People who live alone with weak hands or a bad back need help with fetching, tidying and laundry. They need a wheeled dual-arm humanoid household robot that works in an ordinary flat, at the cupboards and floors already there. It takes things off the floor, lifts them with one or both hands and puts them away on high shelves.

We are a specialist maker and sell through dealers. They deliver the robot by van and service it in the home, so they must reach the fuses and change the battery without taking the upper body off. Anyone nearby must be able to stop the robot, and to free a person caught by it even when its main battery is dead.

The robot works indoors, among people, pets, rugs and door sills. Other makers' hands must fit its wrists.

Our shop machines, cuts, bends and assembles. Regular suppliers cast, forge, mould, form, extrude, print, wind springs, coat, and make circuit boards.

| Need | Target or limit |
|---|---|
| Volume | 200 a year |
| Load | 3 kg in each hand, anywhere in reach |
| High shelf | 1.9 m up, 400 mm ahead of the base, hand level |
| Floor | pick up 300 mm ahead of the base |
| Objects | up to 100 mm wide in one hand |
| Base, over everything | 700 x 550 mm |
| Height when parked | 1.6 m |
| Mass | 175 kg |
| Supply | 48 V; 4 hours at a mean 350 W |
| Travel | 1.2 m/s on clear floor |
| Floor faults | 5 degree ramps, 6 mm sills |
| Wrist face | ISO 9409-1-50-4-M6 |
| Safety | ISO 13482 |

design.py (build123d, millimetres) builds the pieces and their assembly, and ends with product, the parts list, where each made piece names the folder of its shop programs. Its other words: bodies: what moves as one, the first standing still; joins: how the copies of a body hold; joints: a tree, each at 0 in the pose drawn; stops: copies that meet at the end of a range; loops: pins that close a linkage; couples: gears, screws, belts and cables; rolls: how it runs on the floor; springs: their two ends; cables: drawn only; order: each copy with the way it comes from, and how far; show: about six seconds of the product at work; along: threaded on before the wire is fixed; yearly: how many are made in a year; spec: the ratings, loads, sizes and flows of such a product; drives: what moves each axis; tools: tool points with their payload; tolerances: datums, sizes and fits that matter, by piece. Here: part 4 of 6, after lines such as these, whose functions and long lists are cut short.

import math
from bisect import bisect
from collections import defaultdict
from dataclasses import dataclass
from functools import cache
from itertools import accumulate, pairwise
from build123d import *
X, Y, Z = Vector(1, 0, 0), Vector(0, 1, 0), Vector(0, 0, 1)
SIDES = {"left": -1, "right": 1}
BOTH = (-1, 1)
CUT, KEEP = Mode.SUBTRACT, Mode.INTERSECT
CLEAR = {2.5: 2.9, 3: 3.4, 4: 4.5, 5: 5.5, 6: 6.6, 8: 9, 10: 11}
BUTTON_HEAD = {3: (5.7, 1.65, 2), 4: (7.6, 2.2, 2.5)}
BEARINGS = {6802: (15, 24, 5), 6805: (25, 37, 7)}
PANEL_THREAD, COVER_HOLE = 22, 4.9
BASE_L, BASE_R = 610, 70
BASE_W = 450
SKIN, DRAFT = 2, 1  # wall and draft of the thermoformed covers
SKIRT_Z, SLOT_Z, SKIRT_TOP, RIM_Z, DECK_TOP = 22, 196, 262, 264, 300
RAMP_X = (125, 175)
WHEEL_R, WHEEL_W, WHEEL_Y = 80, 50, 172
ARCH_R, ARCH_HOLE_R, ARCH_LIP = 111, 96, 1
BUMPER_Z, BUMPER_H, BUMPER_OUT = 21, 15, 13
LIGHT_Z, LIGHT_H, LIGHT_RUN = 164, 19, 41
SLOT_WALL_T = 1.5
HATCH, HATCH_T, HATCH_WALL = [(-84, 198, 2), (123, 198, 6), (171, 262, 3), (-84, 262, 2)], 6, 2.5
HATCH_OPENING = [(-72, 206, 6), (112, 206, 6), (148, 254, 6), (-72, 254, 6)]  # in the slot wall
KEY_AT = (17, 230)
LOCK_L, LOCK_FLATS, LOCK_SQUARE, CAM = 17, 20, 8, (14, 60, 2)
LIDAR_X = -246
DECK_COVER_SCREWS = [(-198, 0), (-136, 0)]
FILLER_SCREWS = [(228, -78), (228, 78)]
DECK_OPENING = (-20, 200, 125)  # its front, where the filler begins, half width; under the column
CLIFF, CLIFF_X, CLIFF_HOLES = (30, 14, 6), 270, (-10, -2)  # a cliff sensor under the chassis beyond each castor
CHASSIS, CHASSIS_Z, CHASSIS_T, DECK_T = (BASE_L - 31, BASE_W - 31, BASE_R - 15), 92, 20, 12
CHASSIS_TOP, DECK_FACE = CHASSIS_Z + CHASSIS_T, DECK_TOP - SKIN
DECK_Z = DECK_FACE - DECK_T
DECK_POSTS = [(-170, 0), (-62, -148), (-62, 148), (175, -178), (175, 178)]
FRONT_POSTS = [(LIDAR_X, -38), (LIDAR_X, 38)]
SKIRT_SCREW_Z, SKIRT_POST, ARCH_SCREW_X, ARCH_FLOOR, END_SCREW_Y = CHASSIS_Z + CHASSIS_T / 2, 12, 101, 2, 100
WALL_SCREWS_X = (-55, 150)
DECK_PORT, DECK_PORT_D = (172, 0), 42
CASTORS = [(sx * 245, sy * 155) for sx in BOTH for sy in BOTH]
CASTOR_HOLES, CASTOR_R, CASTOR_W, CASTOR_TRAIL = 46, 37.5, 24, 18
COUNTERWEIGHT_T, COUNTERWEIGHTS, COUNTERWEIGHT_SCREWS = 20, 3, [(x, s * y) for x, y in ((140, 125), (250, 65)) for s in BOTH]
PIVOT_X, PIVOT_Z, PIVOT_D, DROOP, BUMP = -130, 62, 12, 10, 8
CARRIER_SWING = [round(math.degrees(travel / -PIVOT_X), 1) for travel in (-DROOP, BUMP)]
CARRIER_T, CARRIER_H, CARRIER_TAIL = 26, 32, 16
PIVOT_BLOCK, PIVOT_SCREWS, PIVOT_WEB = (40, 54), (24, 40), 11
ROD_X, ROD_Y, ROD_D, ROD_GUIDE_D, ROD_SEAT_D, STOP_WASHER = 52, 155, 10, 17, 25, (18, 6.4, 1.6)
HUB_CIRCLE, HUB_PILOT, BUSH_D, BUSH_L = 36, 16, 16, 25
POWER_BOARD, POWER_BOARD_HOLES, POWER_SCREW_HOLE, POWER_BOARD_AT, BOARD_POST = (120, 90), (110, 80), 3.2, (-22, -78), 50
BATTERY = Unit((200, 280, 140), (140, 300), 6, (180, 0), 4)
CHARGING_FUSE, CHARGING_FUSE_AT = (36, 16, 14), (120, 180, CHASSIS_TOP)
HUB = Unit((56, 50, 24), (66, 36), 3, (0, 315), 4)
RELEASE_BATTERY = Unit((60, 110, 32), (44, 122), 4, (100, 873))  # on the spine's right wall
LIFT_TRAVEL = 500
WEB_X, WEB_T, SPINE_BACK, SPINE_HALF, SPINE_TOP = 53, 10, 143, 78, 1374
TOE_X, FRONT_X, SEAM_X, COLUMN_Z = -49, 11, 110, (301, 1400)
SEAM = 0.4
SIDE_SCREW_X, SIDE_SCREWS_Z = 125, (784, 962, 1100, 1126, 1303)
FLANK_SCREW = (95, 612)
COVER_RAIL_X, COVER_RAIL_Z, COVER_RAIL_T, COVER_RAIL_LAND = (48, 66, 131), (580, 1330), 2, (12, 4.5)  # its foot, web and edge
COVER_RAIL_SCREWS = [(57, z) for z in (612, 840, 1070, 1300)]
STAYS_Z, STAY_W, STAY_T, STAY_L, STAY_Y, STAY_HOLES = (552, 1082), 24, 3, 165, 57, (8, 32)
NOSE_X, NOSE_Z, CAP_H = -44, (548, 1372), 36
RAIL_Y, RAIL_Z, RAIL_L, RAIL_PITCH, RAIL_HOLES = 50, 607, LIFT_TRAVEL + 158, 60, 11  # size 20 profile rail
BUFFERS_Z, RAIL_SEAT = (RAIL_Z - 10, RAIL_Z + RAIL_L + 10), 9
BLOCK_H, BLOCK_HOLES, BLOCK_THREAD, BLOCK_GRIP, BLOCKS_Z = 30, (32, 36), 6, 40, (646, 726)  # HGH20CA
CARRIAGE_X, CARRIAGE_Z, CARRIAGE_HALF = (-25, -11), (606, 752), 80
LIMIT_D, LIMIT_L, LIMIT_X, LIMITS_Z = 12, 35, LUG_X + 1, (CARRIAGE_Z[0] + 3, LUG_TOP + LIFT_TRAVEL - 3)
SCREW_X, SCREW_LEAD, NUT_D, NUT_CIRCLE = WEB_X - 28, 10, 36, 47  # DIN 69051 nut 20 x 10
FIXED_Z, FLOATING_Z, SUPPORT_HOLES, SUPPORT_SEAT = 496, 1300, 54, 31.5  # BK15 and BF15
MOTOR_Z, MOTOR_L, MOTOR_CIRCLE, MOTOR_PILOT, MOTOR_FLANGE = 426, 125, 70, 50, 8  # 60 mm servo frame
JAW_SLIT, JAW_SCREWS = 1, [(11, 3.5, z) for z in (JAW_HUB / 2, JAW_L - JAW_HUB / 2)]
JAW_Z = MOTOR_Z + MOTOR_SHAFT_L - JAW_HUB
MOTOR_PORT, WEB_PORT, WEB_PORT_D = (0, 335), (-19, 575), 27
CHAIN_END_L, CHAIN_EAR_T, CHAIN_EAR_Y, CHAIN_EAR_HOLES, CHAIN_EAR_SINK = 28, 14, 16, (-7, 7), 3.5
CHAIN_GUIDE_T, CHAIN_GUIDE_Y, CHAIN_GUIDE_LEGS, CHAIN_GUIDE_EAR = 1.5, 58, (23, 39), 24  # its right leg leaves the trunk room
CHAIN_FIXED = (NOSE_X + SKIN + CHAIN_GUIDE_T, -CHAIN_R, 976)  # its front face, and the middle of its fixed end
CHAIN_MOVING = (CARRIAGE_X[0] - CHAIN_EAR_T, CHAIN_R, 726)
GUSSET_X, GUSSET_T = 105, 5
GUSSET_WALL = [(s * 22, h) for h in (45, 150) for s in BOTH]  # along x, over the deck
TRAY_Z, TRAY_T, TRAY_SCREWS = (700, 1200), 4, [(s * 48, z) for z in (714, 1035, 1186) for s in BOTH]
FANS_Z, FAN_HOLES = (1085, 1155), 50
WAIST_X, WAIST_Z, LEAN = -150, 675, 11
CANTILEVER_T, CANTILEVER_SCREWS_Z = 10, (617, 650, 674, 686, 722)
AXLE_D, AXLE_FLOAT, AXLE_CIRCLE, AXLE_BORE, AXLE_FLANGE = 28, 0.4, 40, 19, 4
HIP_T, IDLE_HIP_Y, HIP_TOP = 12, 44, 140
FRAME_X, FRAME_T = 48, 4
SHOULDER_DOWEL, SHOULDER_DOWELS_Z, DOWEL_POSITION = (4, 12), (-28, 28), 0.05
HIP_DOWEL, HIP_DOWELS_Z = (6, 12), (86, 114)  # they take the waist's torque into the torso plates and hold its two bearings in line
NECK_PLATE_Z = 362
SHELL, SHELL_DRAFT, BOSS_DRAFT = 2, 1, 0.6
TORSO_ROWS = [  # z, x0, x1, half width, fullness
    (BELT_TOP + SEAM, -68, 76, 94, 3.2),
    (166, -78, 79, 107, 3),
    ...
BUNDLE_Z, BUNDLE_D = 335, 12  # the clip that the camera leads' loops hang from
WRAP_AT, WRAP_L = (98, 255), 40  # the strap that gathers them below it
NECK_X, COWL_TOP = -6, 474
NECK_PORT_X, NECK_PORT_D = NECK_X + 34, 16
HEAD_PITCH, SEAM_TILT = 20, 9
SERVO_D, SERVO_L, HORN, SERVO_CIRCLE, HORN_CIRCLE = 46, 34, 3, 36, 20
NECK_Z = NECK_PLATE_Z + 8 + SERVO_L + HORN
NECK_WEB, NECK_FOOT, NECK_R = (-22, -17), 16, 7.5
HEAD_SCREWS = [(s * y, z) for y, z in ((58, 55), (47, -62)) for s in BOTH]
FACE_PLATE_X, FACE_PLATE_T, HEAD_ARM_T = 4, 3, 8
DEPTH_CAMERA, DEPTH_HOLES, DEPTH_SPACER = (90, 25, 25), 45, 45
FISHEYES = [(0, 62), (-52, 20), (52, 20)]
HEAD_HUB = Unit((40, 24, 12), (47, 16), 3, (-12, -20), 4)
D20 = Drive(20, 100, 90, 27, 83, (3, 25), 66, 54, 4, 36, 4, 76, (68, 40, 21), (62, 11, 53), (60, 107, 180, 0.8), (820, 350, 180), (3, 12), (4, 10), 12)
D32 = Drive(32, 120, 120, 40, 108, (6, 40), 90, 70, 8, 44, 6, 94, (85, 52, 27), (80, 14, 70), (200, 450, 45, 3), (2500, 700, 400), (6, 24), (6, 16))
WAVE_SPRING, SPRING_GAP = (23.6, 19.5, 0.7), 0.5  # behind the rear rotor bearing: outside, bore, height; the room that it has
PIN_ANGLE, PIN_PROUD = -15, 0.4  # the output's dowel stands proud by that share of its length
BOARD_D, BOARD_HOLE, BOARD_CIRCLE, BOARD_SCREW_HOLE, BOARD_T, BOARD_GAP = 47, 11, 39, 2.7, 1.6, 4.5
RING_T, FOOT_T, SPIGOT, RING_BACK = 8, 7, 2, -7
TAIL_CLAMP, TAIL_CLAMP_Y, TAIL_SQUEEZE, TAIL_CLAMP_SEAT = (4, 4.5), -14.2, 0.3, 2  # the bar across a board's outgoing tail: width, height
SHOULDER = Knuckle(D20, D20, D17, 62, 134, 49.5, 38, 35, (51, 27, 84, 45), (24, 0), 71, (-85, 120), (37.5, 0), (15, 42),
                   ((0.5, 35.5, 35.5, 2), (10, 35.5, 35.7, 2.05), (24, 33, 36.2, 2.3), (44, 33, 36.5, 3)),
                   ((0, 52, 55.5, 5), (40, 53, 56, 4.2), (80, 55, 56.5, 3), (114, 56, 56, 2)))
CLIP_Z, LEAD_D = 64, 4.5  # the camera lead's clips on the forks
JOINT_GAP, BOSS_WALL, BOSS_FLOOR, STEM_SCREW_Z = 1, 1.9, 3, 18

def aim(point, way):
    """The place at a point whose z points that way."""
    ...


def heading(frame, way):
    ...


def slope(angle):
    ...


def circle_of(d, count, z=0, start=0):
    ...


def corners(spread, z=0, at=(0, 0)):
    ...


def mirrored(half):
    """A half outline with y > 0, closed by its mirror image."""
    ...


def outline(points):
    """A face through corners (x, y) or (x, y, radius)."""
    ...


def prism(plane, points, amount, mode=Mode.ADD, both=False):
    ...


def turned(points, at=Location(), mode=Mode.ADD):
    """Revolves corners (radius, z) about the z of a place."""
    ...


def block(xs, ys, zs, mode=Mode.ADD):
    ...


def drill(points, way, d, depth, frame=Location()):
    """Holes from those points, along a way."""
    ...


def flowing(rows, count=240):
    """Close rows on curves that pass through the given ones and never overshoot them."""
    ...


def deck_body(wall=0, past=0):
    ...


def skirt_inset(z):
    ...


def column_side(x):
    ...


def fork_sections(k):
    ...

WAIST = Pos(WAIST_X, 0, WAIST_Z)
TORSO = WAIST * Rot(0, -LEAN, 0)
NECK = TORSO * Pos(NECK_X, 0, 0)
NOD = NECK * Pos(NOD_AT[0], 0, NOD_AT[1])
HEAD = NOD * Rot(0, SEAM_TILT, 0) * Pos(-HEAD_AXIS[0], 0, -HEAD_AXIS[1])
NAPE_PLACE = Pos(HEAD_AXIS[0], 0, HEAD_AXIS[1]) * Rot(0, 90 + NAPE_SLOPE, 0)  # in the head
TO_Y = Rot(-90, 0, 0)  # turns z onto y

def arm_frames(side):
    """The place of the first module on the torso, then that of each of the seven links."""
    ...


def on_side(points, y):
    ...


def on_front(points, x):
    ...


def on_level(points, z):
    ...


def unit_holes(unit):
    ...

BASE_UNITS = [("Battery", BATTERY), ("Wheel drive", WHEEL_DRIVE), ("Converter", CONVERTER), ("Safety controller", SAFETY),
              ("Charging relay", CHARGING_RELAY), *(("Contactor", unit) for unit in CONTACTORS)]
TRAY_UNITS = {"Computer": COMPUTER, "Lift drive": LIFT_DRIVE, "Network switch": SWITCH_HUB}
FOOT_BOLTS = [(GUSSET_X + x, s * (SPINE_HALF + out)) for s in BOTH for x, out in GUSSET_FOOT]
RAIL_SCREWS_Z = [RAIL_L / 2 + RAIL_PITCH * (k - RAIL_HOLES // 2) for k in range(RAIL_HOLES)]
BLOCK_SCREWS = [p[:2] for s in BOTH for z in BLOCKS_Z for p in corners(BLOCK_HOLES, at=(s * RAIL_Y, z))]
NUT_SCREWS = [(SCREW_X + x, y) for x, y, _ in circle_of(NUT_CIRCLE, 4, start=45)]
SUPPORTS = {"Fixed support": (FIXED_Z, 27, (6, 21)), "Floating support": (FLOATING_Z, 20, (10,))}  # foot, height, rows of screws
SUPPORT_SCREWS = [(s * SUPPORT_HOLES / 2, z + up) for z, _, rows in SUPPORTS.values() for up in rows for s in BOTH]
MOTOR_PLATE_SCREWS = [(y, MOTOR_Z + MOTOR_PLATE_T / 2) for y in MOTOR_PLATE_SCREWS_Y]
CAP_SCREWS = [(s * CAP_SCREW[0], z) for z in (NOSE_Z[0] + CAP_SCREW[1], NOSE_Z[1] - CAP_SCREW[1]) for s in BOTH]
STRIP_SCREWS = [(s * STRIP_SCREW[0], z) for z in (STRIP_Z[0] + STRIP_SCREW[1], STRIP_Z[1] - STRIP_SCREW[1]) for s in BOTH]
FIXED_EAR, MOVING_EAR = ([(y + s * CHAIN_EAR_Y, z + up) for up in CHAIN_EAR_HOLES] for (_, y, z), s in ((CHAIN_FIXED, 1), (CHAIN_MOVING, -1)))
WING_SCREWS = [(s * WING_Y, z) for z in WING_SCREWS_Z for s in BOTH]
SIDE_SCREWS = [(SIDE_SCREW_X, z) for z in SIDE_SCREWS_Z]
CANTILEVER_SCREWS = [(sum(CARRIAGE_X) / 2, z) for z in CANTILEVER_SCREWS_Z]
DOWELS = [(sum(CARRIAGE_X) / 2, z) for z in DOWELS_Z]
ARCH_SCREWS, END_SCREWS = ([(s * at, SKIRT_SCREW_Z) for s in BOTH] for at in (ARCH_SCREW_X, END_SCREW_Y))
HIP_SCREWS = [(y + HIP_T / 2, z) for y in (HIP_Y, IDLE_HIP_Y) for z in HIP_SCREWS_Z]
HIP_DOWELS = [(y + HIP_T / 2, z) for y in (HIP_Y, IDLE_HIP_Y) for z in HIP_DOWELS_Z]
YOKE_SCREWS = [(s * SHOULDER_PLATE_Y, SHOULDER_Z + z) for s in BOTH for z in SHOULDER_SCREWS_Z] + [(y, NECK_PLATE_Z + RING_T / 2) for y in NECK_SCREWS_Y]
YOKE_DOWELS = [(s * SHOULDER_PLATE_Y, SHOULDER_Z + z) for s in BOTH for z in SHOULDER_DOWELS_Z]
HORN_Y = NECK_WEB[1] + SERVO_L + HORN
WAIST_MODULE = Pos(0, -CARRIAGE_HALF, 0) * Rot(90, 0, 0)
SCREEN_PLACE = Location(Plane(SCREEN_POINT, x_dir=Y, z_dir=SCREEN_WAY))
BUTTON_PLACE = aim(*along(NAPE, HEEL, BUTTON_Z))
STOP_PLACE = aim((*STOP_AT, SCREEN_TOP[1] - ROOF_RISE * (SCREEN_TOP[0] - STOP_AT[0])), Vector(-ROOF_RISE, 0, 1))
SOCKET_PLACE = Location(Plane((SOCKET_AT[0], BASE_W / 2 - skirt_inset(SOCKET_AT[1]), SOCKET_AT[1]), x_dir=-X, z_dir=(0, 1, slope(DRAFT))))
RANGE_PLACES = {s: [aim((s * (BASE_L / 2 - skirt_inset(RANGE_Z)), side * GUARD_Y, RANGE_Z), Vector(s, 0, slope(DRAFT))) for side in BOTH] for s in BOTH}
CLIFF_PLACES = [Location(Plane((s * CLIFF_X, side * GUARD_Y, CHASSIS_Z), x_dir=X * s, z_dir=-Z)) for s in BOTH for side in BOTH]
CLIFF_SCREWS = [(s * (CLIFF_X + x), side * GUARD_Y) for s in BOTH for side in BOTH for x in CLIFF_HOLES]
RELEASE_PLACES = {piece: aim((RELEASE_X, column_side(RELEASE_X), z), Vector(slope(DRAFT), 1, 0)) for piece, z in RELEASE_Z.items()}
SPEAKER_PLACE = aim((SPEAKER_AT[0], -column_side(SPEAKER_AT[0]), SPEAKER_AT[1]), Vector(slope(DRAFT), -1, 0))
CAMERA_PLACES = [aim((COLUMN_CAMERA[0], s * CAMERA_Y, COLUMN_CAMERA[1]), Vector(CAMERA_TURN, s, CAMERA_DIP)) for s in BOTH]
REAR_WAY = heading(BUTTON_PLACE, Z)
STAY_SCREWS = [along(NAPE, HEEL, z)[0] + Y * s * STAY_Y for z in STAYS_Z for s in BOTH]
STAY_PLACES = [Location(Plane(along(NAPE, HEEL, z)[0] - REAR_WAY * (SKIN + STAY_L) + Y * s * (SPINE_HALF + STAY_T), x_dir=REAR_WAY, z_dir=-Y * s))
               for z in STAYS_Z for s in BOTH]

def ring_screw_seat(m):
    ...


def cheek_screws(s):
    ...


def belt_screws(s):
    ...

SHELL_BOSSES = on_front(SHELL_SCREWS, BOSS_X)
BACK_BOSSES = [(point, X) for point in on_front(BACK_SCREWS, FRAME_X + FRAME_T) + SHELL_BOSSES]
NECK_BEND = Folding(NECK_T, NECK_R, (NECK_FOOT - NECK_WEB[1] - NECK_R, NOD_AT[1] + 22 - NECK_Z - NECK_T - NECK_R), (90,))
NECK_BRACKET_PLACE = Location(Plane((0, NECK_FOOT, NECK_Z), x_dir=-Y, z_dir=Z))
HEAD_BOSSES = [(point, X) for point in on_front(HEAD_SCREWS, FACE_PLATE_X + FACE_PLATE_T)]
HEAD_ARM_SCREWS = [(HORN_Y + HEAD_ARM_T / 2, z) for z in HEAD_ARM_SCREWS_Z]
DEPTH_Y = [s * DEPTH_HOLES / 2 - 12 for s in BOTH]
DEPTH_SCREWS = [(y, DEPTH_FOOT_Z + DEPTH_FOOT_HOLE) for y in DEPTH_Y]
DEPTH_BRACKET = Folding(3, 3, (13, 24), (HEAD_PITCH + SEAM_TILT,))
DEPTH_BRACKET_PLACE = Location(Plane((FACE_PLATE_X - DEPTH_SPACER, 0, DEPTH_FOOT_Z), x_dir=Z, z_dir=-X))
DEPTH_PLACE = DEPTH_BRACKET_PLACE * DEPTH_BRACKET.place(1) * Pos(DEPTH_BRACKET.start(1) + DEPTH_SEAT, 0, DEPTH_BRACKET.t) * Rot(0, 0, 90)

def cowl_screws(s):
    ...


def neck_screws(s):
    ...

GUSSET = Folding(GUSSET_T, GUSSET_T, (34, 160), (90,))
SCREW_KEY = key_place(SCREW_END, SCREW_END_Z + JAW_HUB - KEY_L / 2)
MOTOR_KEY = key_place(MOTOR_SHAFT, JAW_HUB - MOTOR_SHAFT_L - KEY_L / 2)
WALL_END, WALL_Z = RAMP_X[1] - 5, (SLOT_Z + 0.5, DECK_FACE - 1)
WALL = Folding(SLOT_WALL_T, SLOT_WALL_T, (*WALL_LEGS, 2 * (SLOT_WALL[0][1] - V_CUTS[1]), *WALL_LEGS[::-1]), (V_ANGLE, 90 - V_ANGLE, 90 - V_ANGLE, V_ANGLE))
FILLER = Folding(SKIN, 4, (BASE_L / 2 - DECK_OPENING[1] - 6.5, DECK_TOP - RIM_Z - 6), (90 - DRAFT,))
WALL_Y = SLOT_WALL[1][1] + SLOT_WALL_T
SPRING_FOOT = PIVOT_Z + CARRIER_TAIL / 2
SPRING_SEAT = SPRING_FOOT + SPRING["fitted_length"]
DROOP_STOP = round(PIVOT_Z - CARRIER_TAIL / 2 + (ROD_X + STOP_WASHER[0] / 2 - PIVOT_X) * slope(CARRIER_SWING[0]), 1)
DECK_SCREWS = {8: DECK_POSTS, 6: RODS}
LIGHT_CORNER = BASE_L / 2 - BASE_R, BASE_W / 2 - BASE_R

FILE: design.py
def deck_openings():
    """Through the top and through the rear rim, as faces just under them."""
    front, _, half = DECK_OPENING
    return [(Plane.XY.offset(z - 1) * outline(mirrored([(x, half, 8), (BASE_L / 2 + 10, half, 8)]))).face() for x,
            z in ((front, DECK_FACE), (BASE_L / 2 - 20, RIM_Z))]


def make_deck_cover():
    """Open to the rear, so that it comes off round the spine."""
    with BuildPart() as cover:
        add(deck_body())
        add(deck_body(SKIN, 5), mode=CUT)
        for opening in deck_openings():
            extrude(opening, 50, dir=Z, mode=CUT)
        drill(on_level(DECK_COVER_SCREWS, DECK_TOP), -Z, COVER_HOLE, 5)
    return cover.part


def deck_filler_flat():
    _, front, half = DECK_OPENING
    with BuildSketch() as flat:
        add(outline(mirrored([(0, half - SEAM, 2), (FILLER.start(1) + FILLER.legs[1], half - SEAM, 2)])))
        with Locations([(x - front, y) for x, y in FILLER_SCREWS]):
            Circle(COVER_HOLE / 2, mode=CUT)
    return flat.sketch


def make_deck_filler():
    """Closes the deck cover behind the column"""
    return FILLER.fold(deck_filler_flat())


def slot_wall_flat():
    length, high = WALL.start(4) + WALL.legs[4], WALL_Z[1] - WALL_Z[0]
    run, rise = RAMP_X[1] - RAMP_X[0], SKIRT_TOP - SLOT_Z
    with BuildSketch() as flat:
        add(outline([(run, 0, 4), (length - run, 0, 4), (length, rise, 4), (length, high, 2), (0, high, 2), (0, rise, 4)]))
        with Locations([(at, DECK_Z + DECK_T / 2 - WALL_Z[0]) for x in WALL_SCREWS_X for at in (WALL_END - x, length - WALL_END + x)]):
            SlotOverall(7, CLEAR[4], mode=CUT)
        add(outline([(WALL_END - x, z - WALL_Z[0], r) for x, z, r in HATCH_OPENING]), mode=CUT)
    return flat.sketch


def make_slot_wall():
    return WALL.fold(slot_wall_flat())


def make_wheel_arch():
    with BuildPart() as arch:
        turned([(ARCH_HOLE_R - 2.5, -8), (ARCH_HOLE_R - 0.8, -8), (ARCH_HOLE_R - 0.5, 0), (ARCH_R, 0), (ARCH_R - 0.2, 4, 3), (WHEEL_R + 2.2, 4), (WHEEL_R + 2, ARCH_LIP),
                (ARCH_HOLE_R - 2.8, ARCH_LIP, 1)])
        split(bisect_by=Plane((0, SKIRT_Z - WHEEL_R, 0), z_dir=Y))
        split(bisect_by=Plane((0, SKIRT_Z - WHEEL_R, 0), z_dir=(0, 1, slope(10))))
        screws = [(x, z - WHEEL_R) for x, z in ARCH_SCREWS]
        drill(on_level(screws, 0), Z, COVER_HOLE, ARCH_FLOOR)
        drill(on_level(screws, ARCH_FLOOR), Z, BUTTON_HEAD[4][0] + 0.8, 5)
    return arch.part


def make_bumper():
    """A switching edge, bent round one end of the skirt. Its contact chamber is left off"""
    with BuildPart() as bumper:
        with BuildSketch():
            RectangleRounded(BASE_L + 2 * BUMPER_OUT, BASE_W + 2 * BUMPER_OUT, BASE_R + BUMPER_OUT)
        extrude(amount=BUMPER_H)
        fillet(bumper.edges().filter_by(Plane.XY), 6)
        with BuildSketch():
            RectangleRounded(BASE_L, BASE_W, BASE_R)
        extrude(amount=BUMPER_H, mode=CUT)
        split(bisect_by=Plane.YZ.offset(ARCH_R - 8))
    return bumper.part


def make_light_strip():
    """About the middle of the base's corner."""
    r = BASE_R - skirt_inset(LIGHT_Z)
    with BuildPart() as strip:
        for reach, mode in (r + 1.5, Mode.ADD), (r + 0.05, CUT):
            with BuildSketch(), Locations((-50, -50)):
                RectangleRounded(2 * reach + 100, 2 * reach + 100, reach)
            extrude(amount=LIGHT_H, taper=DRAFT, mode=mode)
        block((-LIGHT_RUN, 100), (-LIGHT_RUN, 100), (0, LIGHT_H), KEEP)
    return strip.part


def make_lidar():
    with BuildPart() as lidar:
        with BuildSketch():
            RectangleRounded(44, 90, 10)
        extrude(amount=4)
        turned([(0, 0), (30, 0), (30, 26), (27, 28), (26, 52, 4), (0, 52)])
        drill([(0, y, 0) for _, y in FRONT_POSTS], Z, CLEAR[4], 4)
    return lidar.part


def hatch_body():
    with BuildPart() as door:
        extrude(Plane.XY.offset(-HATCH_T) * outline(HATCH), HATCH_T, taper=2 * SHELL_DRAFT)
        chamfer(door.faces().sort_by(Axis.Z)[-1].edges(), 1)
    return door.part


def make_hatch():
    """The door to the fuses, which lifts out; about its outer face. A rib on its hollow back stands in the slot wall's opening."""
    back, r = 0.25 - HATCH_T - SLOT_WALL_T, PANEL_THREAD / 2
    with BuildPart() as hatch:
        add(hatch_body())
        extrude(Plane.XY.offset(-HATCH_T) * offset(outline([p[:2] for p in HATCH]), -SHELL, mode=Mode.PRIVATE), HATCH_T - HATCH_WALL, taper=2 * SHELL_DRAFT, mode=CUT)
        fillet(hatch.edges().filter_by_position(Axis.Z, -HATCH_WALL - 0.01, 0.01 - HATCH_WALL), 1)
        for inset, taper, mode in (0.7, -2 * SHELL_DRAFT, Mode.ADD), (1.9, 2 * SHELL_DRAFT, CUT):
            extrude(Plane.XY.offset(back) * offset(outline(HATCH_OPENING), -inset, mode=Mode.PRIVATE), -back - HATCH_WALL, taper=taper, mode=mode)
        turned([(0, back), (r + 2.2, back), (r + 2.4, -HATCH_WALL), (0, -HATCH_WALL)], Pos(*KEY_AT))
        with BuildSketch(), Locations(KEY_AT):
            Circle(r + 0.2)
            Rectangle(LOCK_FLATS + 0.4, 30, mode=KEEP)
        extrude(amount=back, taper=-BOSS_DRAFT, mode=CUT)
    return hatch.part


def make_hatch_lock():
    r = PANEL_THREAD / 2
    with BuildPart() as lock:
        turned([(6.05, -LOCK_L), (r, -LOCK_L), (r, 0), (12, 0), (11, 2), (7.05, 2), (7.05, 0), (6.05, 0)])
        for s in BOTH:
            block((s * LOCK_FLATS / 2, s * r), (-r, r), (-LOCK_L, 0), CUT)
    return lock.part


def make_lock_barrel():
    """With its key, and the spare key hanging from it."""
    with BuildPart() as barrel:
        turned([(0, -LOCK_L - 0.1), (6, -LOCK_L - 0.1), (6, 0.05), (7, 0.05), (7, 2), (4, 2), (4, 9), (8, 9), (8, 12), (0, 12)])
        with BuildSketch(Plane.XY.offset(-LOCK_L)):
            Rectangle(LOCK_SQUARE, LOCK_SQUARE)
        extrude(amount=-CAM[2])
        drill([(0, 0, -LOCK_L - CAM[2])], Z, 4, 11)
        with BuildSketch(Plane.XY.offset(9.5)):
            Rectangle(3, 30, align=(Align.CENTER, Align.MAX))
            with Locations((0, -28)):
                Circle(8.5)
        extrude(amount=2.5)
    return barrel.part


def make_lock_cam():
    """Its two cranked wings, ramped at their edges, turn in behind the slot wall"""
    (wide, long, t), seat, wall, crank = CAM, -LOCK_L - 0.1, -HATCH_T - SLOT_WALL_T, 17
    half = [(crank, seat), (crank, wall), (long / 2, wall), (long / 2, wall - t), (crank + t, wall - t), (crank + t, seat - t)]
    with BuildPart() as cam:
        prism(Plane.YZ, [*half, *((-y, z) for y, z in reversed(half))], wide / 2, both=True)
        chamfer(cam.edges().filter_by(Axis.Y).group_by(Axis.Z)[-1], 1)
        with BuildSketch():
            Rectangle(LOCK_SQUARE + 0.1, LOCK_SQUARE + 0.1)
        extrude(amount=seat - t, mode=CUT)
    return cam.part


def make_charging_socket():
    """Its sprung cap is drawn shut and in one with it"""
    with BuildPart() as socket:
        turned([(0, -16), (PANEL_THREAD / 2, -16), (PANEL_THREAD / 2, 0), (14, 0), (14, 2), (12, 2), (12, 2.5), (14, 2.5), (14, 6, 2), (0, 6)])
        block((-6, 6), (12, 18), (0, 5))
    return socket.part


# ======== Where each copy lies, what it moves with, and the order in which they go together
PLACES, BODIES = defaultdict(list), defaultdict(list)
JOINS, JOINTS, COUPLES, DRIVES, STOPS, LOOPS, SPRINGS, WHEELS, TOOLS, MODULES, CABLES = ([] for _ in range(11))


class Steps(list):
    """Steps of the assembly. Each adds copies, which come from a way and travel so far."""

    def unit(self, parts, way=None, travel=0, **more):
        names = []
        for piece, body, place in parts:
            PLACES[piece].append(place)
            names.append(f"{piece}-{len(PLACES[piece])}")
            BODIES[body].append(names[-1])
        self.append({"put": names, **({"from": way, "travel": travel} if travel else {}), **more})
        return names

    def fit(self, piece, body, place=Location(), way=None, travel=0, join=None, **more):
        (name,) = self.unit([(piece, body, place)], way, travel, **more)
        if join:
            JOINS.append([name, *join])
        return name

    def screws(self, piece, body, points, way, frame=Location(), deep=0, **more):
        """Their heads bear on those points, and look that way."""
        return self.unit([(piece, body, frame * aim(p, way)) for p in points], heading(frame, way), float(piece.rpartition("x")[2]) + 2 + deep, **more)

    def pin(self, size, body, place, way, into):
        return self.fit("Pin {}x{}".format(*size), body, place, way, size[1] + 2, (into, "press"))

    def cover_screws(self, body, bosses, frame, deep=0, d=3, length=8):
        for point, way in bosses:
            self.screws(f"Button screw M{d}x{length}", body, [Vector(point) + way * BOSS_FLOOR], way, frame, deep)

    def group(self, name, steps, way=None, travel=0, **more):
        self.extend([{"group": name, "steps": steps}, {"put": [f"@{name}"], **({"from": way, "travel": travel} if travel else {}), **more}])

    def panel_part(self, piece, place, wall):
        self.fit(piece, "base", place, heading(place, Z), 45)
        self.fit("Panel nut", "base", place * Pos(0, 0, -wall), -heading(place, Z), 36)


def hinge(name, on, moves, frame, span=None, **more):
    JOINTS.append({"name": name, "type": "hinge", "on": on, "moves": moves, "at": frame.position, "axis": heading(frame, Z),
                   **({"range": list(span)} if span else {}), **more})


def slide(name, on, moves, frame, span, low, high, **more):
    JOINTS.append({"name": name, "type": "slide", "on": on, "moves": moves, "at": frame.position, "axis": heading(frame, Z), "range": list(span), **more})
    STOPS.extend({"joint": name, "at": end, "between": pair} for end, pair in zip(span, (low, high)))


def drive(joint, by, rated, peak, speed, brake):
    DRIVES.append({"joint": joint, "by": by, "rated": rated, "peak": peak, "speed": speed, "brake": brake})


def joint_module(order, m, name, case, driven, place, output):
    """Builds a module aside and screws it into its ring. The housing moves with case, the output flange with driven."""
    out, rotor = heading(place, Z), f"{name} rotor"

    def back(z):
        return place * Pos(0, 0, -z)

    spindle = Steps()
    shaft = spindle.fit(f"Rotor shaft {m.name}", rotor, place)
    magnets = spindle.fit(f"Rotor {m.name}", rotor, back(m.stator_end), out, 60, (shaft, "glue"))
    races = [spindle.unit([("Rotor bearing inner ring", rotor, back(z)), ("Rotor bearing outer ring", case, back(z))], way, 35) for z,
             way in ((m.length + 5, out), (m.back - 1.5, -out))]

    steps = Steps()
    housing = steps.fit(f"Housing {m.name}", case, place)
    steps.pin(m.case_pin, case, place * Pos(m.case_pin_at(-m.length - (m.flange + m.case_pin[1]) / 2)), out, housing)
    stator = steps.fit(f"Stator {m.name}", case, back(m.stator_end), out, 40, (housing, "glue"))
    steps.fit("Wave spring", case, back(m.back - 1.5 + SPRING_GAP), out, 50)
    steps.group(f"{name} spindle", spindle, out, 70)
    steps.fit(f"Bearing plate {m.frame}", case, back(m.length), out, 30)
    generator = steps.fit(f"Wave generator {m.name}", rotor, place, out, 30)  # the shaft's free rear end stands on the press
    gears = Steps()
    _, flange, _ = gears.unit([(f"Reducer ring {m.name}", case, place), (f"Reducer output {m.name}", driven, output), (f"Output seal {m.name}", case, place)])
    tube = gears.fit(f"Cable tube {m.name}", driven, output, out, m.tube_end + 2, (flange, "press"))
    gears.pin(m.out_pin, driven, output * Pos(m.out_pin_at((PIN_PROUD - 1) * m.out_pin[1])), out, flange)
    steps.group(f"{name} reducer", gears, out, m.tube_end + 2)
    steps.unit([(f"Brake {m.frame}", case, back(m.back)), (f"Brake disc {m.frame}", rotor, back(m.back))], -out, 25)
    steps.screws("Cap screw M2.5x10", case, m.brake_holes(-m.back - 5), -Z, place)
    steps.fit("Motor encoder ring", rotor, back(m.brake_end), -out, 10, (shaft, "glue"))
    steps.fit("Output encoder ring", driven, back(m.tube_end), -out, 10, (tube, "glue"))
    steps.fit("Board carrier", case, back(m.brake_end + BOARD_GAP), -out, 10)
    board, holes = back(m.brake_end + BOARD_GAP) * Rot(180, 0, 0), circle_of(BOARD_CIRCLE, 3, BOARD_T)
    steps.fit("Drive board", case, board, -out, 10)
    if m is not D32:  # no tail leaves the waist's board
        steps.fit("Tail clamp", case, board * Pos(0, 0, BOARD_T), -out, 10)
        steps.screws("Cap screw M2.5x12", case, on_level(holes[:2], BOARD_T + TAIL_CLAMP_SEAT), Z, board)
        holes = holes[2:]
    steps.screws("Cap screw M2.5x10", case, holes, Z, board)
    JOINS.extend([part, shaft, "press"] for part in (races[0][0], races[1][0], generator))
    MODULES.append((m, case, place))

    order.group(f"{name} module", steps, out, m.tube_end - m.seat + 15)
    order.screws("Cap screw M{}x{}".format(*m.screw), case, m.ring_holes(-ring_screw_seat(m)), Z, place)
    hinge(rotor, case, rotor, back(m.length + 2.5))
    COUPLES.append({"follows": rotor, "drive": name, "ratio": m.ratio if m is D32 else -m.ratio, "between": [generator, flange], "unit": True})
    drive(name, [stator, magnets], *m.rating[:3], True)


def wheel_unit(order, side):
    s, carrier, wheel, joint = SIDES[side], f"{side} carrier", f"{side} wheel", f"{side} suspension"
    place, hub = Pos(0, s * ROD_Y, WHEEL_R), Pos(0, s * WHEEL_Y, WHEEL_R) * Rot(-90 * s, 0, 0)
    pivot, strut = Pos(PIVOT_X, s * ROD_Y, PIVOT_Z), (ROD_X, s * ROD_Y)
    arm = Steps()
    holder = arm.fit("Wheel carrier", carrier, place)
    arm.fit("Guide bush", carrier, pivot * TO_Y, Y, 30, (holder, "press"))
    stator, rotor, tyre = arm.unit([("Hub stator", carrier, hub), ("Hub rotor", wheel, hub), ("Tyre", wheel, hub)], Y * s, 30)
    arm.screws("Cap screw M5x35", carrier, circle_of(HUB_CIRCLE, 4, -CARRIER_T / 2, 45), -Z, place * Rot(-90 * s, 0, 0))
    steps = Steps()
    clevis = steps.fit("Pivot block", "base", pivot)
    steps.group(f"{side} trailing arm", arm, -Z, 40)
    steps.fit("Pin 12x50", "base", pivot * TO_Y * Pos(0, 0, -25), Y, 55, (clevis, "press"))
    order.group(f"{side} wheel unit", steps, -Z, 80)
    order.screws("Cap screw M6x35", "base", corners(PIVOT_SCREWS, CHASSIS_TOP - PIVOT_Z), Z, pivot)

    spring = order.fit("Wheel spring", "base", Pos(*strut, SPRING_FOOT), Z, 50)
    rod = order.fit("Guide rod", "base", Pos(*strut, DROOP_STOP), Z, 160)
    washer = order.fit("Stop washer", "base", Pos(*strut, DROOP_STOP), -Z, 10)
    order.screws("Cap screw M6x16", "base", [(*strut, DROOP_STOP - STOP_WASHER[2])], -Z)
    SPRINGS.append({"copy": spring, "from": [carrier, [*strut, SPRING_FOOT]], "to": ["base", [*strut, SPRING_SEAT]]})
    hinge(joint, "base", carrier, pivot * Rot(90, 0, 0), CARRIER_SWING, holds_by="load")
    STOPS.extend({"joint": joint, "at": end, "between": [holder, stop]} for end, stop in zip(CARRIER_SWING, (washer, rod)))
    hinge(wheel, carrier, wheel, Pos(hub.position) * TO_Y)
    drive(wheel, [stator, rotor], 10, 30, round(math.degrees(1500 / WHEEL_R)), True)
    WHEELS.append([wheel, tyre])


def slot_wall_and_hatch(order):
    steps, door = Steps(), Pos(0, -WALL_Y - HATCH_T, 0) * Rot(90, 0, 0)
    lock = door * Pos(*KEY_AT)
    wall = steps.fit("Slot wall", "base", Location(Plane((WALL_END, -WALL_Y, WALL_Z[0]), x_dir=-X, z_dir=Y)))
    steps.fit("Hatch", "hatch", door, -Y, 10)
    pair = steps.unit([("Hatch lock", "hatch", lock), ("Lock barrel", "hatch key", lock)], -Y, 30)
    steps.fit("Panel nut", "hatch", lock * Pos(0, 0, 0.25 - HATCH_T - SLOT_WALL_T), Y, 20)
    cam = steps.fit("Lock cam", "hatch key", lock, Y, 20)
    steps.fit("Cam washer", "hatch key", lock * Pos(0, 0, -LOCK_L - 0.1 - CAM[2]), Y, 10)
    steps.screws("Button screw M4x10", "hatch key", [(0, 0, -LOCK_L - 1.1 - CAM[2])], -Z, lock)
    order.group("slot wall", steps, -X, 480)
    for s in BOTH:
        order.screws("Button screw M4x8", "base", [(x, s * WALL_Y, DECK_Z + DECK_T / 2) for x in WALL_SCREWS_X], Y * s)
    JOINTS.append({"name": "hatch", "type": "slide", "on": "base", "moves": "hatch", "at": lock.position, "axis": -Y, "range": [0, 30],
                   "comes_out": True, "after": {"hatch lock": 90}, "holds_by": [cam, wall]})
    STOPS.append({"joint": "hatch", "at": 0, "between": ["Hatch-1", wall]})
    hinge("hatch lock", "hatch", "hatch key", lock * Pos(0, 0, -LOCK_L / 2), holds_by=pair)


def castor(order, number, at):
    top, fork, wheel = Pos(*at, CHASSIS_Z), f"castor fork {number}", f"castor wheel {number}"
    axle = top * Pos(CASTOR_TRAIL, 0, CASTOR_R - CHASSIS_Z) * TO_Y
    order.unit([("Castor plate", "base", top), ("Castor fork", fork, top), ("Castor wheel", wheel, axle)], -Z, 20)
    order.screws("Cap screw M6x16", "base", corners((CASTOR_HOLES, CASTOR_HOLES), -3), -Z, top)
    hinge(f"castor swivel {number}", "base", fork, top * Pos(0, 0, -9))
    hinge(wheel, fork, wheel, axle)
    WHEELS.append([wheel, f"Castor wheel-{number}"])


def base(order):
    chassis = order.fit("Chassis", "base", Pos(0, 0, CHASSIS_Z))
    for piece, points, screw in ("Deck post", DECK_POSTS, "M8x35"), ("Front skirt post", FRONT_POSTS, "M6x35"):
        order.unit([(piece, "base", Pos(*p, CHASSIS_TOP)) for p in points], Z, 10)
        order.screws(f"Cap screw {screw}", "base", on_level(points, CHASSIS_Z), -Z)
    for k in range(1, COUNTERWEIGHTS + 1):
        order.fit("Counterweight", "base", Pos(0, 0, CHASSIS_Z - k * COUNTERWEIGHT_T), -Z, 20)
    order.screws("Cap screw M8x75", "base", on_level(COUNTERWEIGHT_SCREWS, CHASSIS_Z - COUNTERWEIGHTS * COUNTERWEIGHT_T), -Z)
    order.unit([("Cliff sensor", "base", place) for place in CLIFF_PLACES], -Z, 70)
    order.screws("Cap screw M3x12", "base", on_level(CLIFF_SCREWS, CHASSIS_Z - CLIFF[2]), -Z)
    for side, s in SIDES.items():
        order.screws(f"Standoff M4x{SKIRT_POST}", "base", on_front(END_SCREWS, s * CHASSIS[0] / 2), X * s)
        order.screws(f"Standoff M4x{SKIRT_POST}", "base", on_side(ARCH_SCREWS, s * CHASSIS[1] / 2), Y * s)
        wheel_unit(order, side)
    for number, at in enumerate(CASTORS, 1):
        castor(order, number, at)
    for piece, unit in BASE_UNITS:
        order.fit(piece, "base", Pos(*unit.at, CHASSIS_TOP), X if unit is BATTERY else Z, 210)
        order.screws(f"Cap screw M{unit.screw}x{2 * unit.screw + 4}", "base", on_level(unit_holes(unit), CHASSIS_TOP + unit.flange), Z)
    order.fit("Charging fuse", "base", Pos(*CHARGING_FUSE_AT), Z, 20, (chassis, "glue"))
    board = Pos(*POWER_BOARD_AT, CHASSIS_TOP + BOARD_POST)
    order.screws(f"Standoff M3x{BOARD_POST}", "base", corners(POWER_BOARD_HOLES, -BOARD_POST), Z, board)
    order.fit("Power board", "base", board, Z, 200)
    order.screws("Button screw M3x8", "base", corners(POWER_BOARD_HOLES, BOARD_T), Z, board)
    deck = order.fit("Load deck", "base", Pos(0, 0, DECK_Z), Z, 20)
    order.fit("Deck grommet", "base", Pos(*DECK_PORT, DECK_FACE), Z, 20, (deck, "snap"))
    for d, points in DECK_SCREWS.items():
        order.screws(f"Sunk screw M{d}x25", "base", on_level(points, DECK_FACE), Z)
    slot_wall_and_hatch(order)

    for piece, s in ("Front skirt", -1), ("Rear skirt", 1):
        steps = Steps()
        skirt = steps.fit(piece, "base")
        steps.fit("Bumper", "base", Pos(0, 0, BUMPER_Z) * Rot(0, 0, 90 - 90 * s), X * s, 220, (skirt, "glue"))
        for place in RANGE_PLACES[s]:
            steps.fit("Range sensor", "base", place, heading(place, Z), 20, (skirt, "glue"))
        for side in BOTH if s < 0 else ():
            steps.fit("Light strip", "base", Pos(-LIGHT_CORNER[0], side * LIGHT_CORNER[1], LIGHT_Z) * Rot(0, 0, 135 - 45 * side),
                      Vector(-1, side, 0), 20, (skirt, "glue"))
        if s > 0:
            steps.panel_part("Charging socket", SOCKET_PLACE, SKIN)
        order.group(piece.lower(), steps, X * s, 320)
    order.fit("Lidar", "base", Pos(LIDAR_X, 0, SLOT_Z), -X, 90)
    order.screws("Cap screw M4x12", "base", on_level(FRONT_POSTS, SLOT_Z + 4), Z)
    inset = skirt_inset(SKIRT_SCREW_Z - BUTTON_HEAD[4][0] / 2)
    for s in BOTH:
        order.screws("Button screw M4x8", "base", on_front(END_SCREWS, s * (BASE_L / 2 - inset)), X * s)
        order.fit("Wheel arch", "base", Location(Plane((0, s * (BASE_W / 2 - skirt_inset(WHEEL_R)), WHEEL_R), x_dir=-X * s,
                                                 z_dir=(0, s, slope(DRAFT)))), Y * s, 20)
        order.screws("Button screw M4x10", "base", on_side(ARCH_SCREWS, s * (BASE_W / 2 - inset + ARCH_FLOOR)), Y * s)

def lift(order):
    steps, ends = Steps(), []
    spine = steps.fit("Spine", "base")
    steps.fit("Web grommet", "base", aim((WEB_X, *WEB_PORT), -X), -X, 20, (spine, "snap"))
    for piece, x in ("Limit switch", LIMIT_X), ("Switch nut", WEB_X + WEB_T):
        steps.unit([(piece, "base", aim((x, 0, z), X)) for z in LIMITS_Z], X, 30)

    for y in (-RAIL_Y, RAIL_Y):
        _, *blocks = steps.unit([("Rail", "base", Pos(WEB_X, y, RAIL_Z)), *(("Guide block", "carriage", Pos(WEB_X, y, z)) for z in BLOCKS_Z)], -X, 70)
        buffers = steps.unit([("Buffer", "base", Pos(WEB_X, y, z)) for z in BUFFERS_Z], -X, 70)
        seats = [(WEB_X - RAIL_SEAT, y, z) for z in (*BUFFERS_Z, *(RAIL_Z + up for up in RAIL_SCREWS_Z))]
        steps.screws("Cap screw M5x16", "base", [p for p in seats if p[2] > BLOCKS_Z[1] + RAIL_PITCH], -X)
        steps.screws("Cap screw M5x16", "base", [p for p in seats if p[2] < BLOCKS_Z[1] + RAIL_PITCH], -X,
                     aside={guide: Z * LIFT_TRAVEL / 2 for guide in blocks})
        ends = [list(pair) for pair in zip(blocks, buffers)]

    feed, axis = Steps(), Pos(SCREW_X, 0, 0)
    screw, nut = feed.unit([("Ball screw", "ball screw", axis), ("Ball nut", "carriage", axis * Pos(0, 0, CARRIAGE_Z[0]))])
    feed.fit("Carriage", "carriage", way=Z, travel=730)
    feed.screws("Cap screw M6x20", "carriage", on_level(NUT_SCREWS, CARRIAGE_Z[0] - 10), -Z)
    for (piece, (z, *_)), way in zip(SUPPORTS.items(), (-Z, Z)):
        feed.fit(piece, "base", axis * Pos(0, 0, z), way, 70)
    feed.fit("Lock nut", "ball screw", axis * Pos(0, 0, FIXED_Z - 0.05), -Z, 40)
    feed.fit("Screw key", "ball screw", axis * SCREW_KEY, -X, 10)
    jaws = feed.fit("Lift coupling", "ball screw", axis * Pos(0, 0, JAW_Z), -Z, 20, (screw, "clamp"))
    motor, at = Steps(), axis * Pos(0, 0, MOTOR_Z) * Rot(180, 0, 0)
    motor.fit("Motor plate", "base", at)
    servo = motor.unit([("Lift motor", "base", at), ("Lift motor shaft", "ball screw", at)], -Z, 40)
    motor.screws("Cap screw M5x16", "base", circle_of(MOTOR_CIRCLE, 4, MOTOR_FLANGE, 45), Z, at)
    motor.fit("Motor key", "ball screw", at * MOTOR_KEY, -X, 10)
    feed.group("lift motor", motor, -Z, 20)
    JOINS.append([jaws, servo[1], "clamp"])
    feed.screws("Cap screw M3x12", "ball screw", JAW_SCREWS, Y, axis * Pos(0, 0, JAW_Z))
    steps.group("screw and carriage", feed, -X, 70)
    steps.screws("Cap screw M5x45", "carriage", on_front(BLOCK_SCREWS, WEB_X - BLOCK_H - BLOCK_GRIP), -X)
    steps.screws("Cap screw M6x40", "base", on_front(SUPPORT_SCREWS + MOTOR_PLATE_SCREWS, WEB_X - SUPPORT_SEAT), -X)

    for s in BOTH:
        steps.fit("Gusset", "base", Location(Plane((GUSSET_X, s * (SPINE_HALF + 2 * GUSSET_T + GUSSET.legs[0]), DECK_FACE), x_dir=-Y * s, z_dir=Z)), Y * s, 40)
        steps.screws("Cap screw M8x16", "base", [(GUSSET_X + x, s * (SPINE_HALF + GUSSET_T), DECK_FACE + z) for x, z in GUSSET_WALL], Y * s)
    order.group("lift", steps, Z, 20)
    order.screws("Cap screw M10x16", "base", on_level(FOOT_BOLTS, DECK_FACE + GUSSET_T), Z)

    slide("lift", "base", "carriage", Pos(WEB_X - 9, RAIL_Y, BLOCKS_Z[0]), (0, LIFT_TRAVEL), *ends)
    hinge("ball screw", "base", "ball screw", axis * Pos(0, 0, FIXED_Z + 10))
    COUPLES.append({"follows": "ball screw", "drive": "lift", "ratio": -360 / SCREW_LEAD, "between": [screw, nut], "unit": True})
    drive("lift", servo, 720, 2100, 150, True)


def column(order):
    order.fit("Deck cover", "base", path=[Z * 40, X * -520])
    order.fit("Deck filler", "base", Location(Plane((DECK_OPENING[1], 0, DECK_TOP), x_dir=X, z_dir=-Z)), X, 110)
    order.screws("Button screw M4x8", "base", on_level(DECK_COVER_SCREWS + FILLER_SCREWS, DECK_TOP), Z)

    tray = Location(Plane.YZ.offset(SPINE_BACK))
    order.fit("Electronics tray", "base", tray, X, 20)
    order.screws("Button screw M4x10", "base", on_level(TRAY_SCREWS, TRAY_T), Z, tray)
    for piece, unit in TRAY_UNITS.items():
        order.fit(piece, "base", tray * Pos(*unit.at, TRAY_T), X, 80)
        order.screws("Button screw M3x10", "base", on_level(unit_holes(unit), TRAY_T + unit.flange), Z, tray)
    order.fit("Release battery", "base", Pos(*on_side([RELEASE_BATTERY.at], SPINE_HALF)[0]) * TO_Y, Y, 40)
    order.screws("Cap screw M4x12", "base", on_side(unit_holes(RELEASE_BATTERY), SPINE_HALF + RELEASE_BATTERY.flange), Y)
    for z in FANS_Z:
        order.fit("Fan", "base", tray * Pos(0, z, TRAY_T), X, 80)
        order.screws("Cap screw M3x20", "base", corners((FAN_HOLES, FAN_HOLES), TRAY_T + 15, (0, z)), Z, tray)

    order.fit("Moving chain end", "carriage", Pos(*CHAIN_MOVING) * Rot(180, 0, 0), -X, 30)
    order.screws("Cap screw M3x20", "carriage", on_front(MOVING_EAR, CHAIN_MOVING[0] + CHAIN_EAR_SINK), -X)
    nose, edge = Steps(), (NOSE_X + SKIN + CHAIN_GUIDE_LEGS[0], CHAIN_GUIDE_Y, sum(NOSE_Z) / 2)
    nose.fit("Front strip", "base")
    nose.fit("Chain guide", "base", Location(Plane(edge, x_dir=-X, z_dir=-Y)), X, 30)
    nose.fit("Fixed chain end", "base", Pos(*CHAIN_FIXED), X, 50)
    nose.screws("Button screw M3x10", "base", on_front(FIXED_EAR, NOSE_X), -X)
    for end, place in ("lower", Location()), ("upper", Pos(0, 0, sum(NOSE_Z)) * Rot(180, 0, 0)):
        steps = Steps()
        cap = steps.fit("Nose cap", "base", place)
        for point in on_front(STRIP_SCREWS[:2], CHAIN_FIXED[0]):
            steps.fit("Insert M3x4", "base", place * aim(point, -X), -X, 10, (cap, "press"))
        nose.group(f"{end} nose cap", steps, heading(place, -Z), 45)
        nose.screws("Button screw M3x8", "base", on_front(STRIP_SCREWS[:2], NOSE_X), -X, place)
    order.group("nose", nose, -X, 110)
    order.screws("Cap screw M4x12", "base", on_front(CAP_SCREWS, WEB_X - BOSS_FLOOR), -X, deep=90)

    for place in STAY_PLACES:
        order.fit("Cover stay", "base", place, heading(place, -Z), 40)
        order.screws("Button screw M4x10", "base", [(x, 0, 0) for x in STAY_HOLES], -Z, place)
    for side, s in SIDES.items():
        order.fit(f"{side.title()} cover rail", "base", way=Y * s, travel=45)
        order.screws("Button screw M4x10", "base", on_side(COVER_RAIL_SCREWS, s * (SPINE_HALF + COVER_RAIL_T)), Y * s)
    order.fit("Front column cover", "base", path=[X * -80, Vector(-90, 0, 30)])
    order.screws("Button screw M4x8", "base", on_front(WING_SCREWS, FRONT_X), -X)

    steps = Steps()
    cover = steps.fit("Rear column cover", "base")
    for piece, place in {"Power button": BUTTON_PLACE, "Stop button": STOP_PLACE, **RELEASE_PLACES}.items():
        steps.panel_part(piece, place, SKIN)
    for piece, place in ("Speaker", SPEAKER_PLACE), *(("Fisheye camera", place) for place in CAMERA_PLACES), ("Screen", SCREEN_PLACE):
        steps.fit(piece, "base", place, heading(place, Z), 25, (cover, "glue"))
    order.group("rear column cover", steps, X, 170)
    for s in BOTH:
        order.screws("Button screw M4x8", "base", on_side([*SIDE_SCREWS, FLANK_SCREW], s * column_side(SIDE_SCREW_X - 3)), Y * s)
    order.screws("Button screw M4x8", "base", STAY_SCREWS, REAR_WAY)


def waist(order):
    steps, outer = Steps(), CARRIAGE_HALF + CANTILEVER_T
    steps.fit("Drive hip plate", "torso", TORSO)
    hinge("waist", "carriage", "torso", WAIST * WAIST_MODULE * Pos(0, 0, -10), (-LEAN, 90 - LEAN))
    joint_module(steps, D32, "waist", "torso", "carriage", TORSO * WAIST_MODULE, WAIST * WAIST_MODULE)
    idle = steps.fit("Idle hip plate", "torso", TORSO, Y, 20)
    seat = WAIST * Pos(0, IDLE_HIP_Y + HIP_T - BEARINGS[6805][2], 0) * TO_Y
    _, race = steps.unit([("Waist bearing inner ring", "carriage", seat), ("Waist bearing outer ring", "torso", seat)], Y, 15)
    JOINS.append([race, idle, "press"])
    for s in BOTH:
        plate = TORSO * Location(Plane.YZ.offset(s * (FRAME_X + FRAME_T / 2) - FRAME_T / 2))
        if s < 0:
            front = Steps()
            front.fit("Torso plate", "torso", plate)
            front.fit("Torso hub", "torso", plate * Pos(*HUB.at, FRAME_T), heading(plate, Z), 10)
            front.screws("Button screw M3x8", "torso", on_level(unit_holes(HUB), FRAME_T + HUB.flange), Z, plate)
            steps.group("front plate", front, heading(plate, -Z), 30)
        else:
            steps.fit("Torso plate", "torso", plate, heading(plate, Z), 30)
        for point in on_front(HIP_DOWELS, s * (FRAME_X + FRAME_T)):
            steps.pin(HIP_DOWEL, "torso", TORSO * aim(point, -X * s), heading(TORSO, X * s), f"Torso plate-{1 + (s > 0)}")
        steps.screws("Cap screw M5x16", "torso", on_front(HIP_SCREWS, s * (FRAME_X + FRAME_T)), X * s, TORSO)
    for piece, s in ("Front hip cover", -1), ("Rear hip cover", 1):
        steps.fit(piece, "torso", TORSO, heading(TORSO, X * s), 90)
        steps.cover_screws("torso", belt_screws(s), TORSO)
    steps.fit("Left cantilever", "carriage", WAIST, -Y, 20)
    steps.screws("Cap screw M8x25", "carriage", circle_of(D32.out_circle, 6, CANTILEVER_T, 30), Z, WAIST * WAIST_MODULE)
    steps.fit("Right cantilever", "carriage", WAIST, Y, 20)
    steps.fit("Waist axle", "carriage", WAIST * Pos(0, outer, 0) * TO_Y, Y, 50)
    steps.screws("Cap screw M4x12", "carriage", circle_of(AXLE_CIRCLE, 4, outer + AXLE_FLANGE, 45), Z, WAIST * TO_Y)
    order.group("waist", steps, -X, 60)
    for side, s in SIDES.items():
        order.screws("Cap screw M6x20", "carriage", on_side(CANTILEVER_SCREWS, s * outer), Y * s)
        for point in on_side(DOWELS, s * (CARRIAGE_HALF - 8)):
            order.fit("Pin 6x24", "carriage", aim(point, Y * s), Y * s, 25, (f"{side.title()} cantilever-1", "press"))
        order.fit(f"{side.title()} waist cover", "carriage", WAIST, Y * s, 60)
        order.cover_screws("carriage", cheek_screws(s), WAIST)


def yoke_and_neck(order):
    up, steps = heading(TORSO, Z), Steps()
    seat = TORSO * Pos(NECK_X, 0, NECK_PLATE_Z + RING_T)
    plate = steps.fit("Neck plate", "torso", TORSO * Pos(0, 0, NECK_PLATE_Z))
    steps.fit("Neck grommet", "torso", TORSO * Pos(NECK_PORT_X, 0, NECK_PLATE_Z + RING_T), up, 15, (plate, "snap"))
    yaw = steps.unit([("Head servo", "torso", seat), ("Head servo output", "neck", NECK * Pos(0, 0, NECK_Z))], up, 10)
    steps.screws("Cap screw M3x12", "torso", circle_of(SERVO_CIRCLE, 4, -RING_T, 45), -Z, seat)
    order.group("yaw drive", steps, up, 30)
    for side, s in SIDES.items():
        order.fit("Shoulder plate", "torso", arm_frames(side)[0] * Pos(0, 0, -D20.seat), Y * s, 20)
    for s in BOTH:
        order.screws("Cap screw M4x12", "torso", on_front(YOKE_SCREWS, s * (FRAME_X + FRAME_T)), X * s, TORSO)
        for point in on_front(YOKE_DOWELS, s * (FRAME_X + FRAME_T)):
            order.pin(SHOULDER_DOWEL, "torso", TORSO * aim(point, -X * s), heading(TORSO, X * s), f"Torso plate-{1 + (s > 0)}")

    order.fit("Neck bracket", "neck", NECK * NECK_BRACKET_PLACE, up, 10)
    order.screws("Cap screw M3x12", "neck", circle_of(HORN_CIRCLE, 4, NECK_Z + NECK_BEND.t, 45), Z, NECK)
    case, horn = NOD * Pos(0, NECK_WEB[1], 0) * TO_Y, NOD * Rot(0, SEAM_TILT, 0) * Pos(0, HORN_Y, 0) * TO_Y
    pitch = order.unit([("Head servo", "neck", case), ("Head servo output", "head", horn)], heading(NECK, Y), 10)
    order.screws("Button screw M3x10", "neck", circle_of(SERVO_CIRCLE, 4, -NECK_BEND.t, 45), -Z, case)
    order.fit("Head arm", "head", HEAD, heading(HEAD, Y), 10)
    order.screws("Cap screw M3x12", "head", circle_of(HORN_CIRCLE, 4, HEAD_ARM_T, 45), Z, horn)
    for side, s in SIDES.items():
        order.fit(f"{side.title()} neck cover", "neck", NECK, heading(NECK, Y * s), 60)
        order.cover_screws("neck", neck_screws(s), NECK)
    hinge("head yaw", "torso", "neck", NECK * Pos(0, 0, NECK_Z - 10), (-90, 90))
    hinge("head pitch", "neck", "head", horn * Pos(0, 0, -10), (HEAD_PITCH - 30, HEAD_PITCH + 20))
    for name, by in ("head yaw", yaw), ("head pitch", pitch):
        drive(name, by, 3, 6, 90, False)


def torso_shells(order):
    for piece, cowl, s in ("Chest shell", "Front neck cowl", -1), ("Back shell", "Rear neck cowl", 1):
        steps, way = Steps(), heading(TORSO, X)
        shell = steps.fit(piece, "torso", TORSO)
        collar = steps.fit(cowl, "torso", TORSO, heading(TORSO, Z), 20, (shell, "glue"))
        for point, _ in cowl_screws(s) if s < 0 else ():
            steps.fit("Insert M3x4", "torso", TORSO * aim(point, X), way, 10, (collar, "press"))
        for point in SHELL_BOSSES if s < 0 else ():
            steps.fit("Insert M4x8", "torso", TORSO * aim(point, X), way, 10, (shell, "press"))
        if s > 0:
            steps.fit("Bundle clip", "torso", TORSO * BUNDLE_PLACE, way, 15, (shell, "glue"))
        order.group(piece.lower(), steps, path=[way * -120, heading(TORSO, Z) * 500] if s < 0 else [way * 52, Z * 400])
    order.cover_screws("torso", BACK_BOSSES, TORSO, 70, 4)
    order.cover_screws("torso", cowl_screws(1), TORSO, 25)
    order.fit("Bundle wrap", "torso", TORSO * Pos(WRAP_AT[0], 0, WRAP_AT[1]), in_place="wound")


def head(order):
    ahead, plate = heading(HEAD, -X), HEAD * Location(Plane.YZ.offset(FACE_PLATE_X))
    steps = Steps()
    shell = steps.fit("Head shell", "head", HEAD)
    steps.fit("Nape liner", "head", HEAD * NAPE_PLACE, heading(HEAD * NAPE_PLACE, Z), 60, (shell, "glue"))
    order.group("head shell", steps, heading(HEAD * NAPE_PLACE, -Z), 130)
    steps = Steps()
    carrier = steps.fit("Face plate", "head", plate)
    for point in on_level(FISHEYES, 0):
        steps.fit("Fisheye camera", "head", plate * aim(point, -Z), ahead, 20, (carrier, "glue"))
    steps.fit("Head hub", "head", plate * Pos(*HEAD_HUB.at) * Rot(180, 0, 0), ahead, 20)
    steps.screws("Button screw M3x8", "head", on_level(unit_holes(HEAD_HUB), -HEAD_HUB.flange), -Z, plate)
    camera = Steps()
    camera.fit("Depth bracket", "head", HEAD * DEPTH_BRACKET_PLACE)
    camera.fit("Depth camera", "head", HEAD * DEPTH_PLACE, heading(HEAD * DEPTH_PLACE, Z), 10)
    camera.screws("Button screw M3x8", "head", [(y, 0, -DEPTH_BRACKET.t) for y in DEPTH_Y], -Z, HEAD * DEPTH_PLACE)
    camera.screws(f"Standoff M3x{DEPTH_SPACER}", "head", on_level(DEPTH_SCREWS, -DEPTH_SPACER), Z, plate)
    steps.group("depth camera", camera, ahead, 10)
    steps.screws("Button screw M3x8", "head", on_level(DEPTH_SCREWS, FACE_PLATE_T), Z, plate)
    order.group("cameras", steps, ahead, 30)
    order.screws("Button screw M3x8", "head", on_level(HEAD_ARM_SCREWS, 0), -Z, plate)
    steps = Steps()
    rim = steps.fit("Visor rim", "head", HEAD)
    for point in on_front(HEAD_SCREWS, FACE_PLATE_X):
        steps.fit("Insert M3x4", "head", HEAD * aim(point, X), -ahead, 10, (rim, "press"))
    steps.fit("Visor", "head", HEAD, ahead, 20, (rim, "glue"))
    order.group("visor", steps, ahead, 60)
    order.cover_screws("head", HEAD_BOSSES, HEAD, 70, length=10)


LINKS = "shoulder", "shoulder fork", "upper arm", "elbow fork", "forearm", "wrist", "hand"
ARM_JOINTS = "shoulder swing", "shoulder lift", "arm roll", "elbow", "forearm roll", "wrist bend", "tool roll"


def on_crown(rows, z, way):
    """The place at a height on a sculpted solid's crown, which looks that way; its x runs along the solid."""
    rows = flowing(rows)
    here = bisect([row[0] for row in rows], z)
    before, point, after = (way * (row[2 if way.X else 3] + 0.03) + Z * row[0] for row in rows[here - 1:here + 2])
    return Location(Plane(point, x_dir=after - before, z_dir=(after - before).cross(way.cross(Z))))


def clip_side(k, side):
    return -SIDES[side] if k is SHOULDER else SIDES[side]


def clip_place(k, side):
    """On the shoulder it stands beside the seam."""
    return Pos(-LEAD_D * (k is SHOULDER), 0, 0) * on_crown(fork_sections(k), CLIP_Z, Y * clip_side(k, side))


BUNDLE_PLACE = on_crown(TORSO_ROWS, BUNDLE_Z, X)
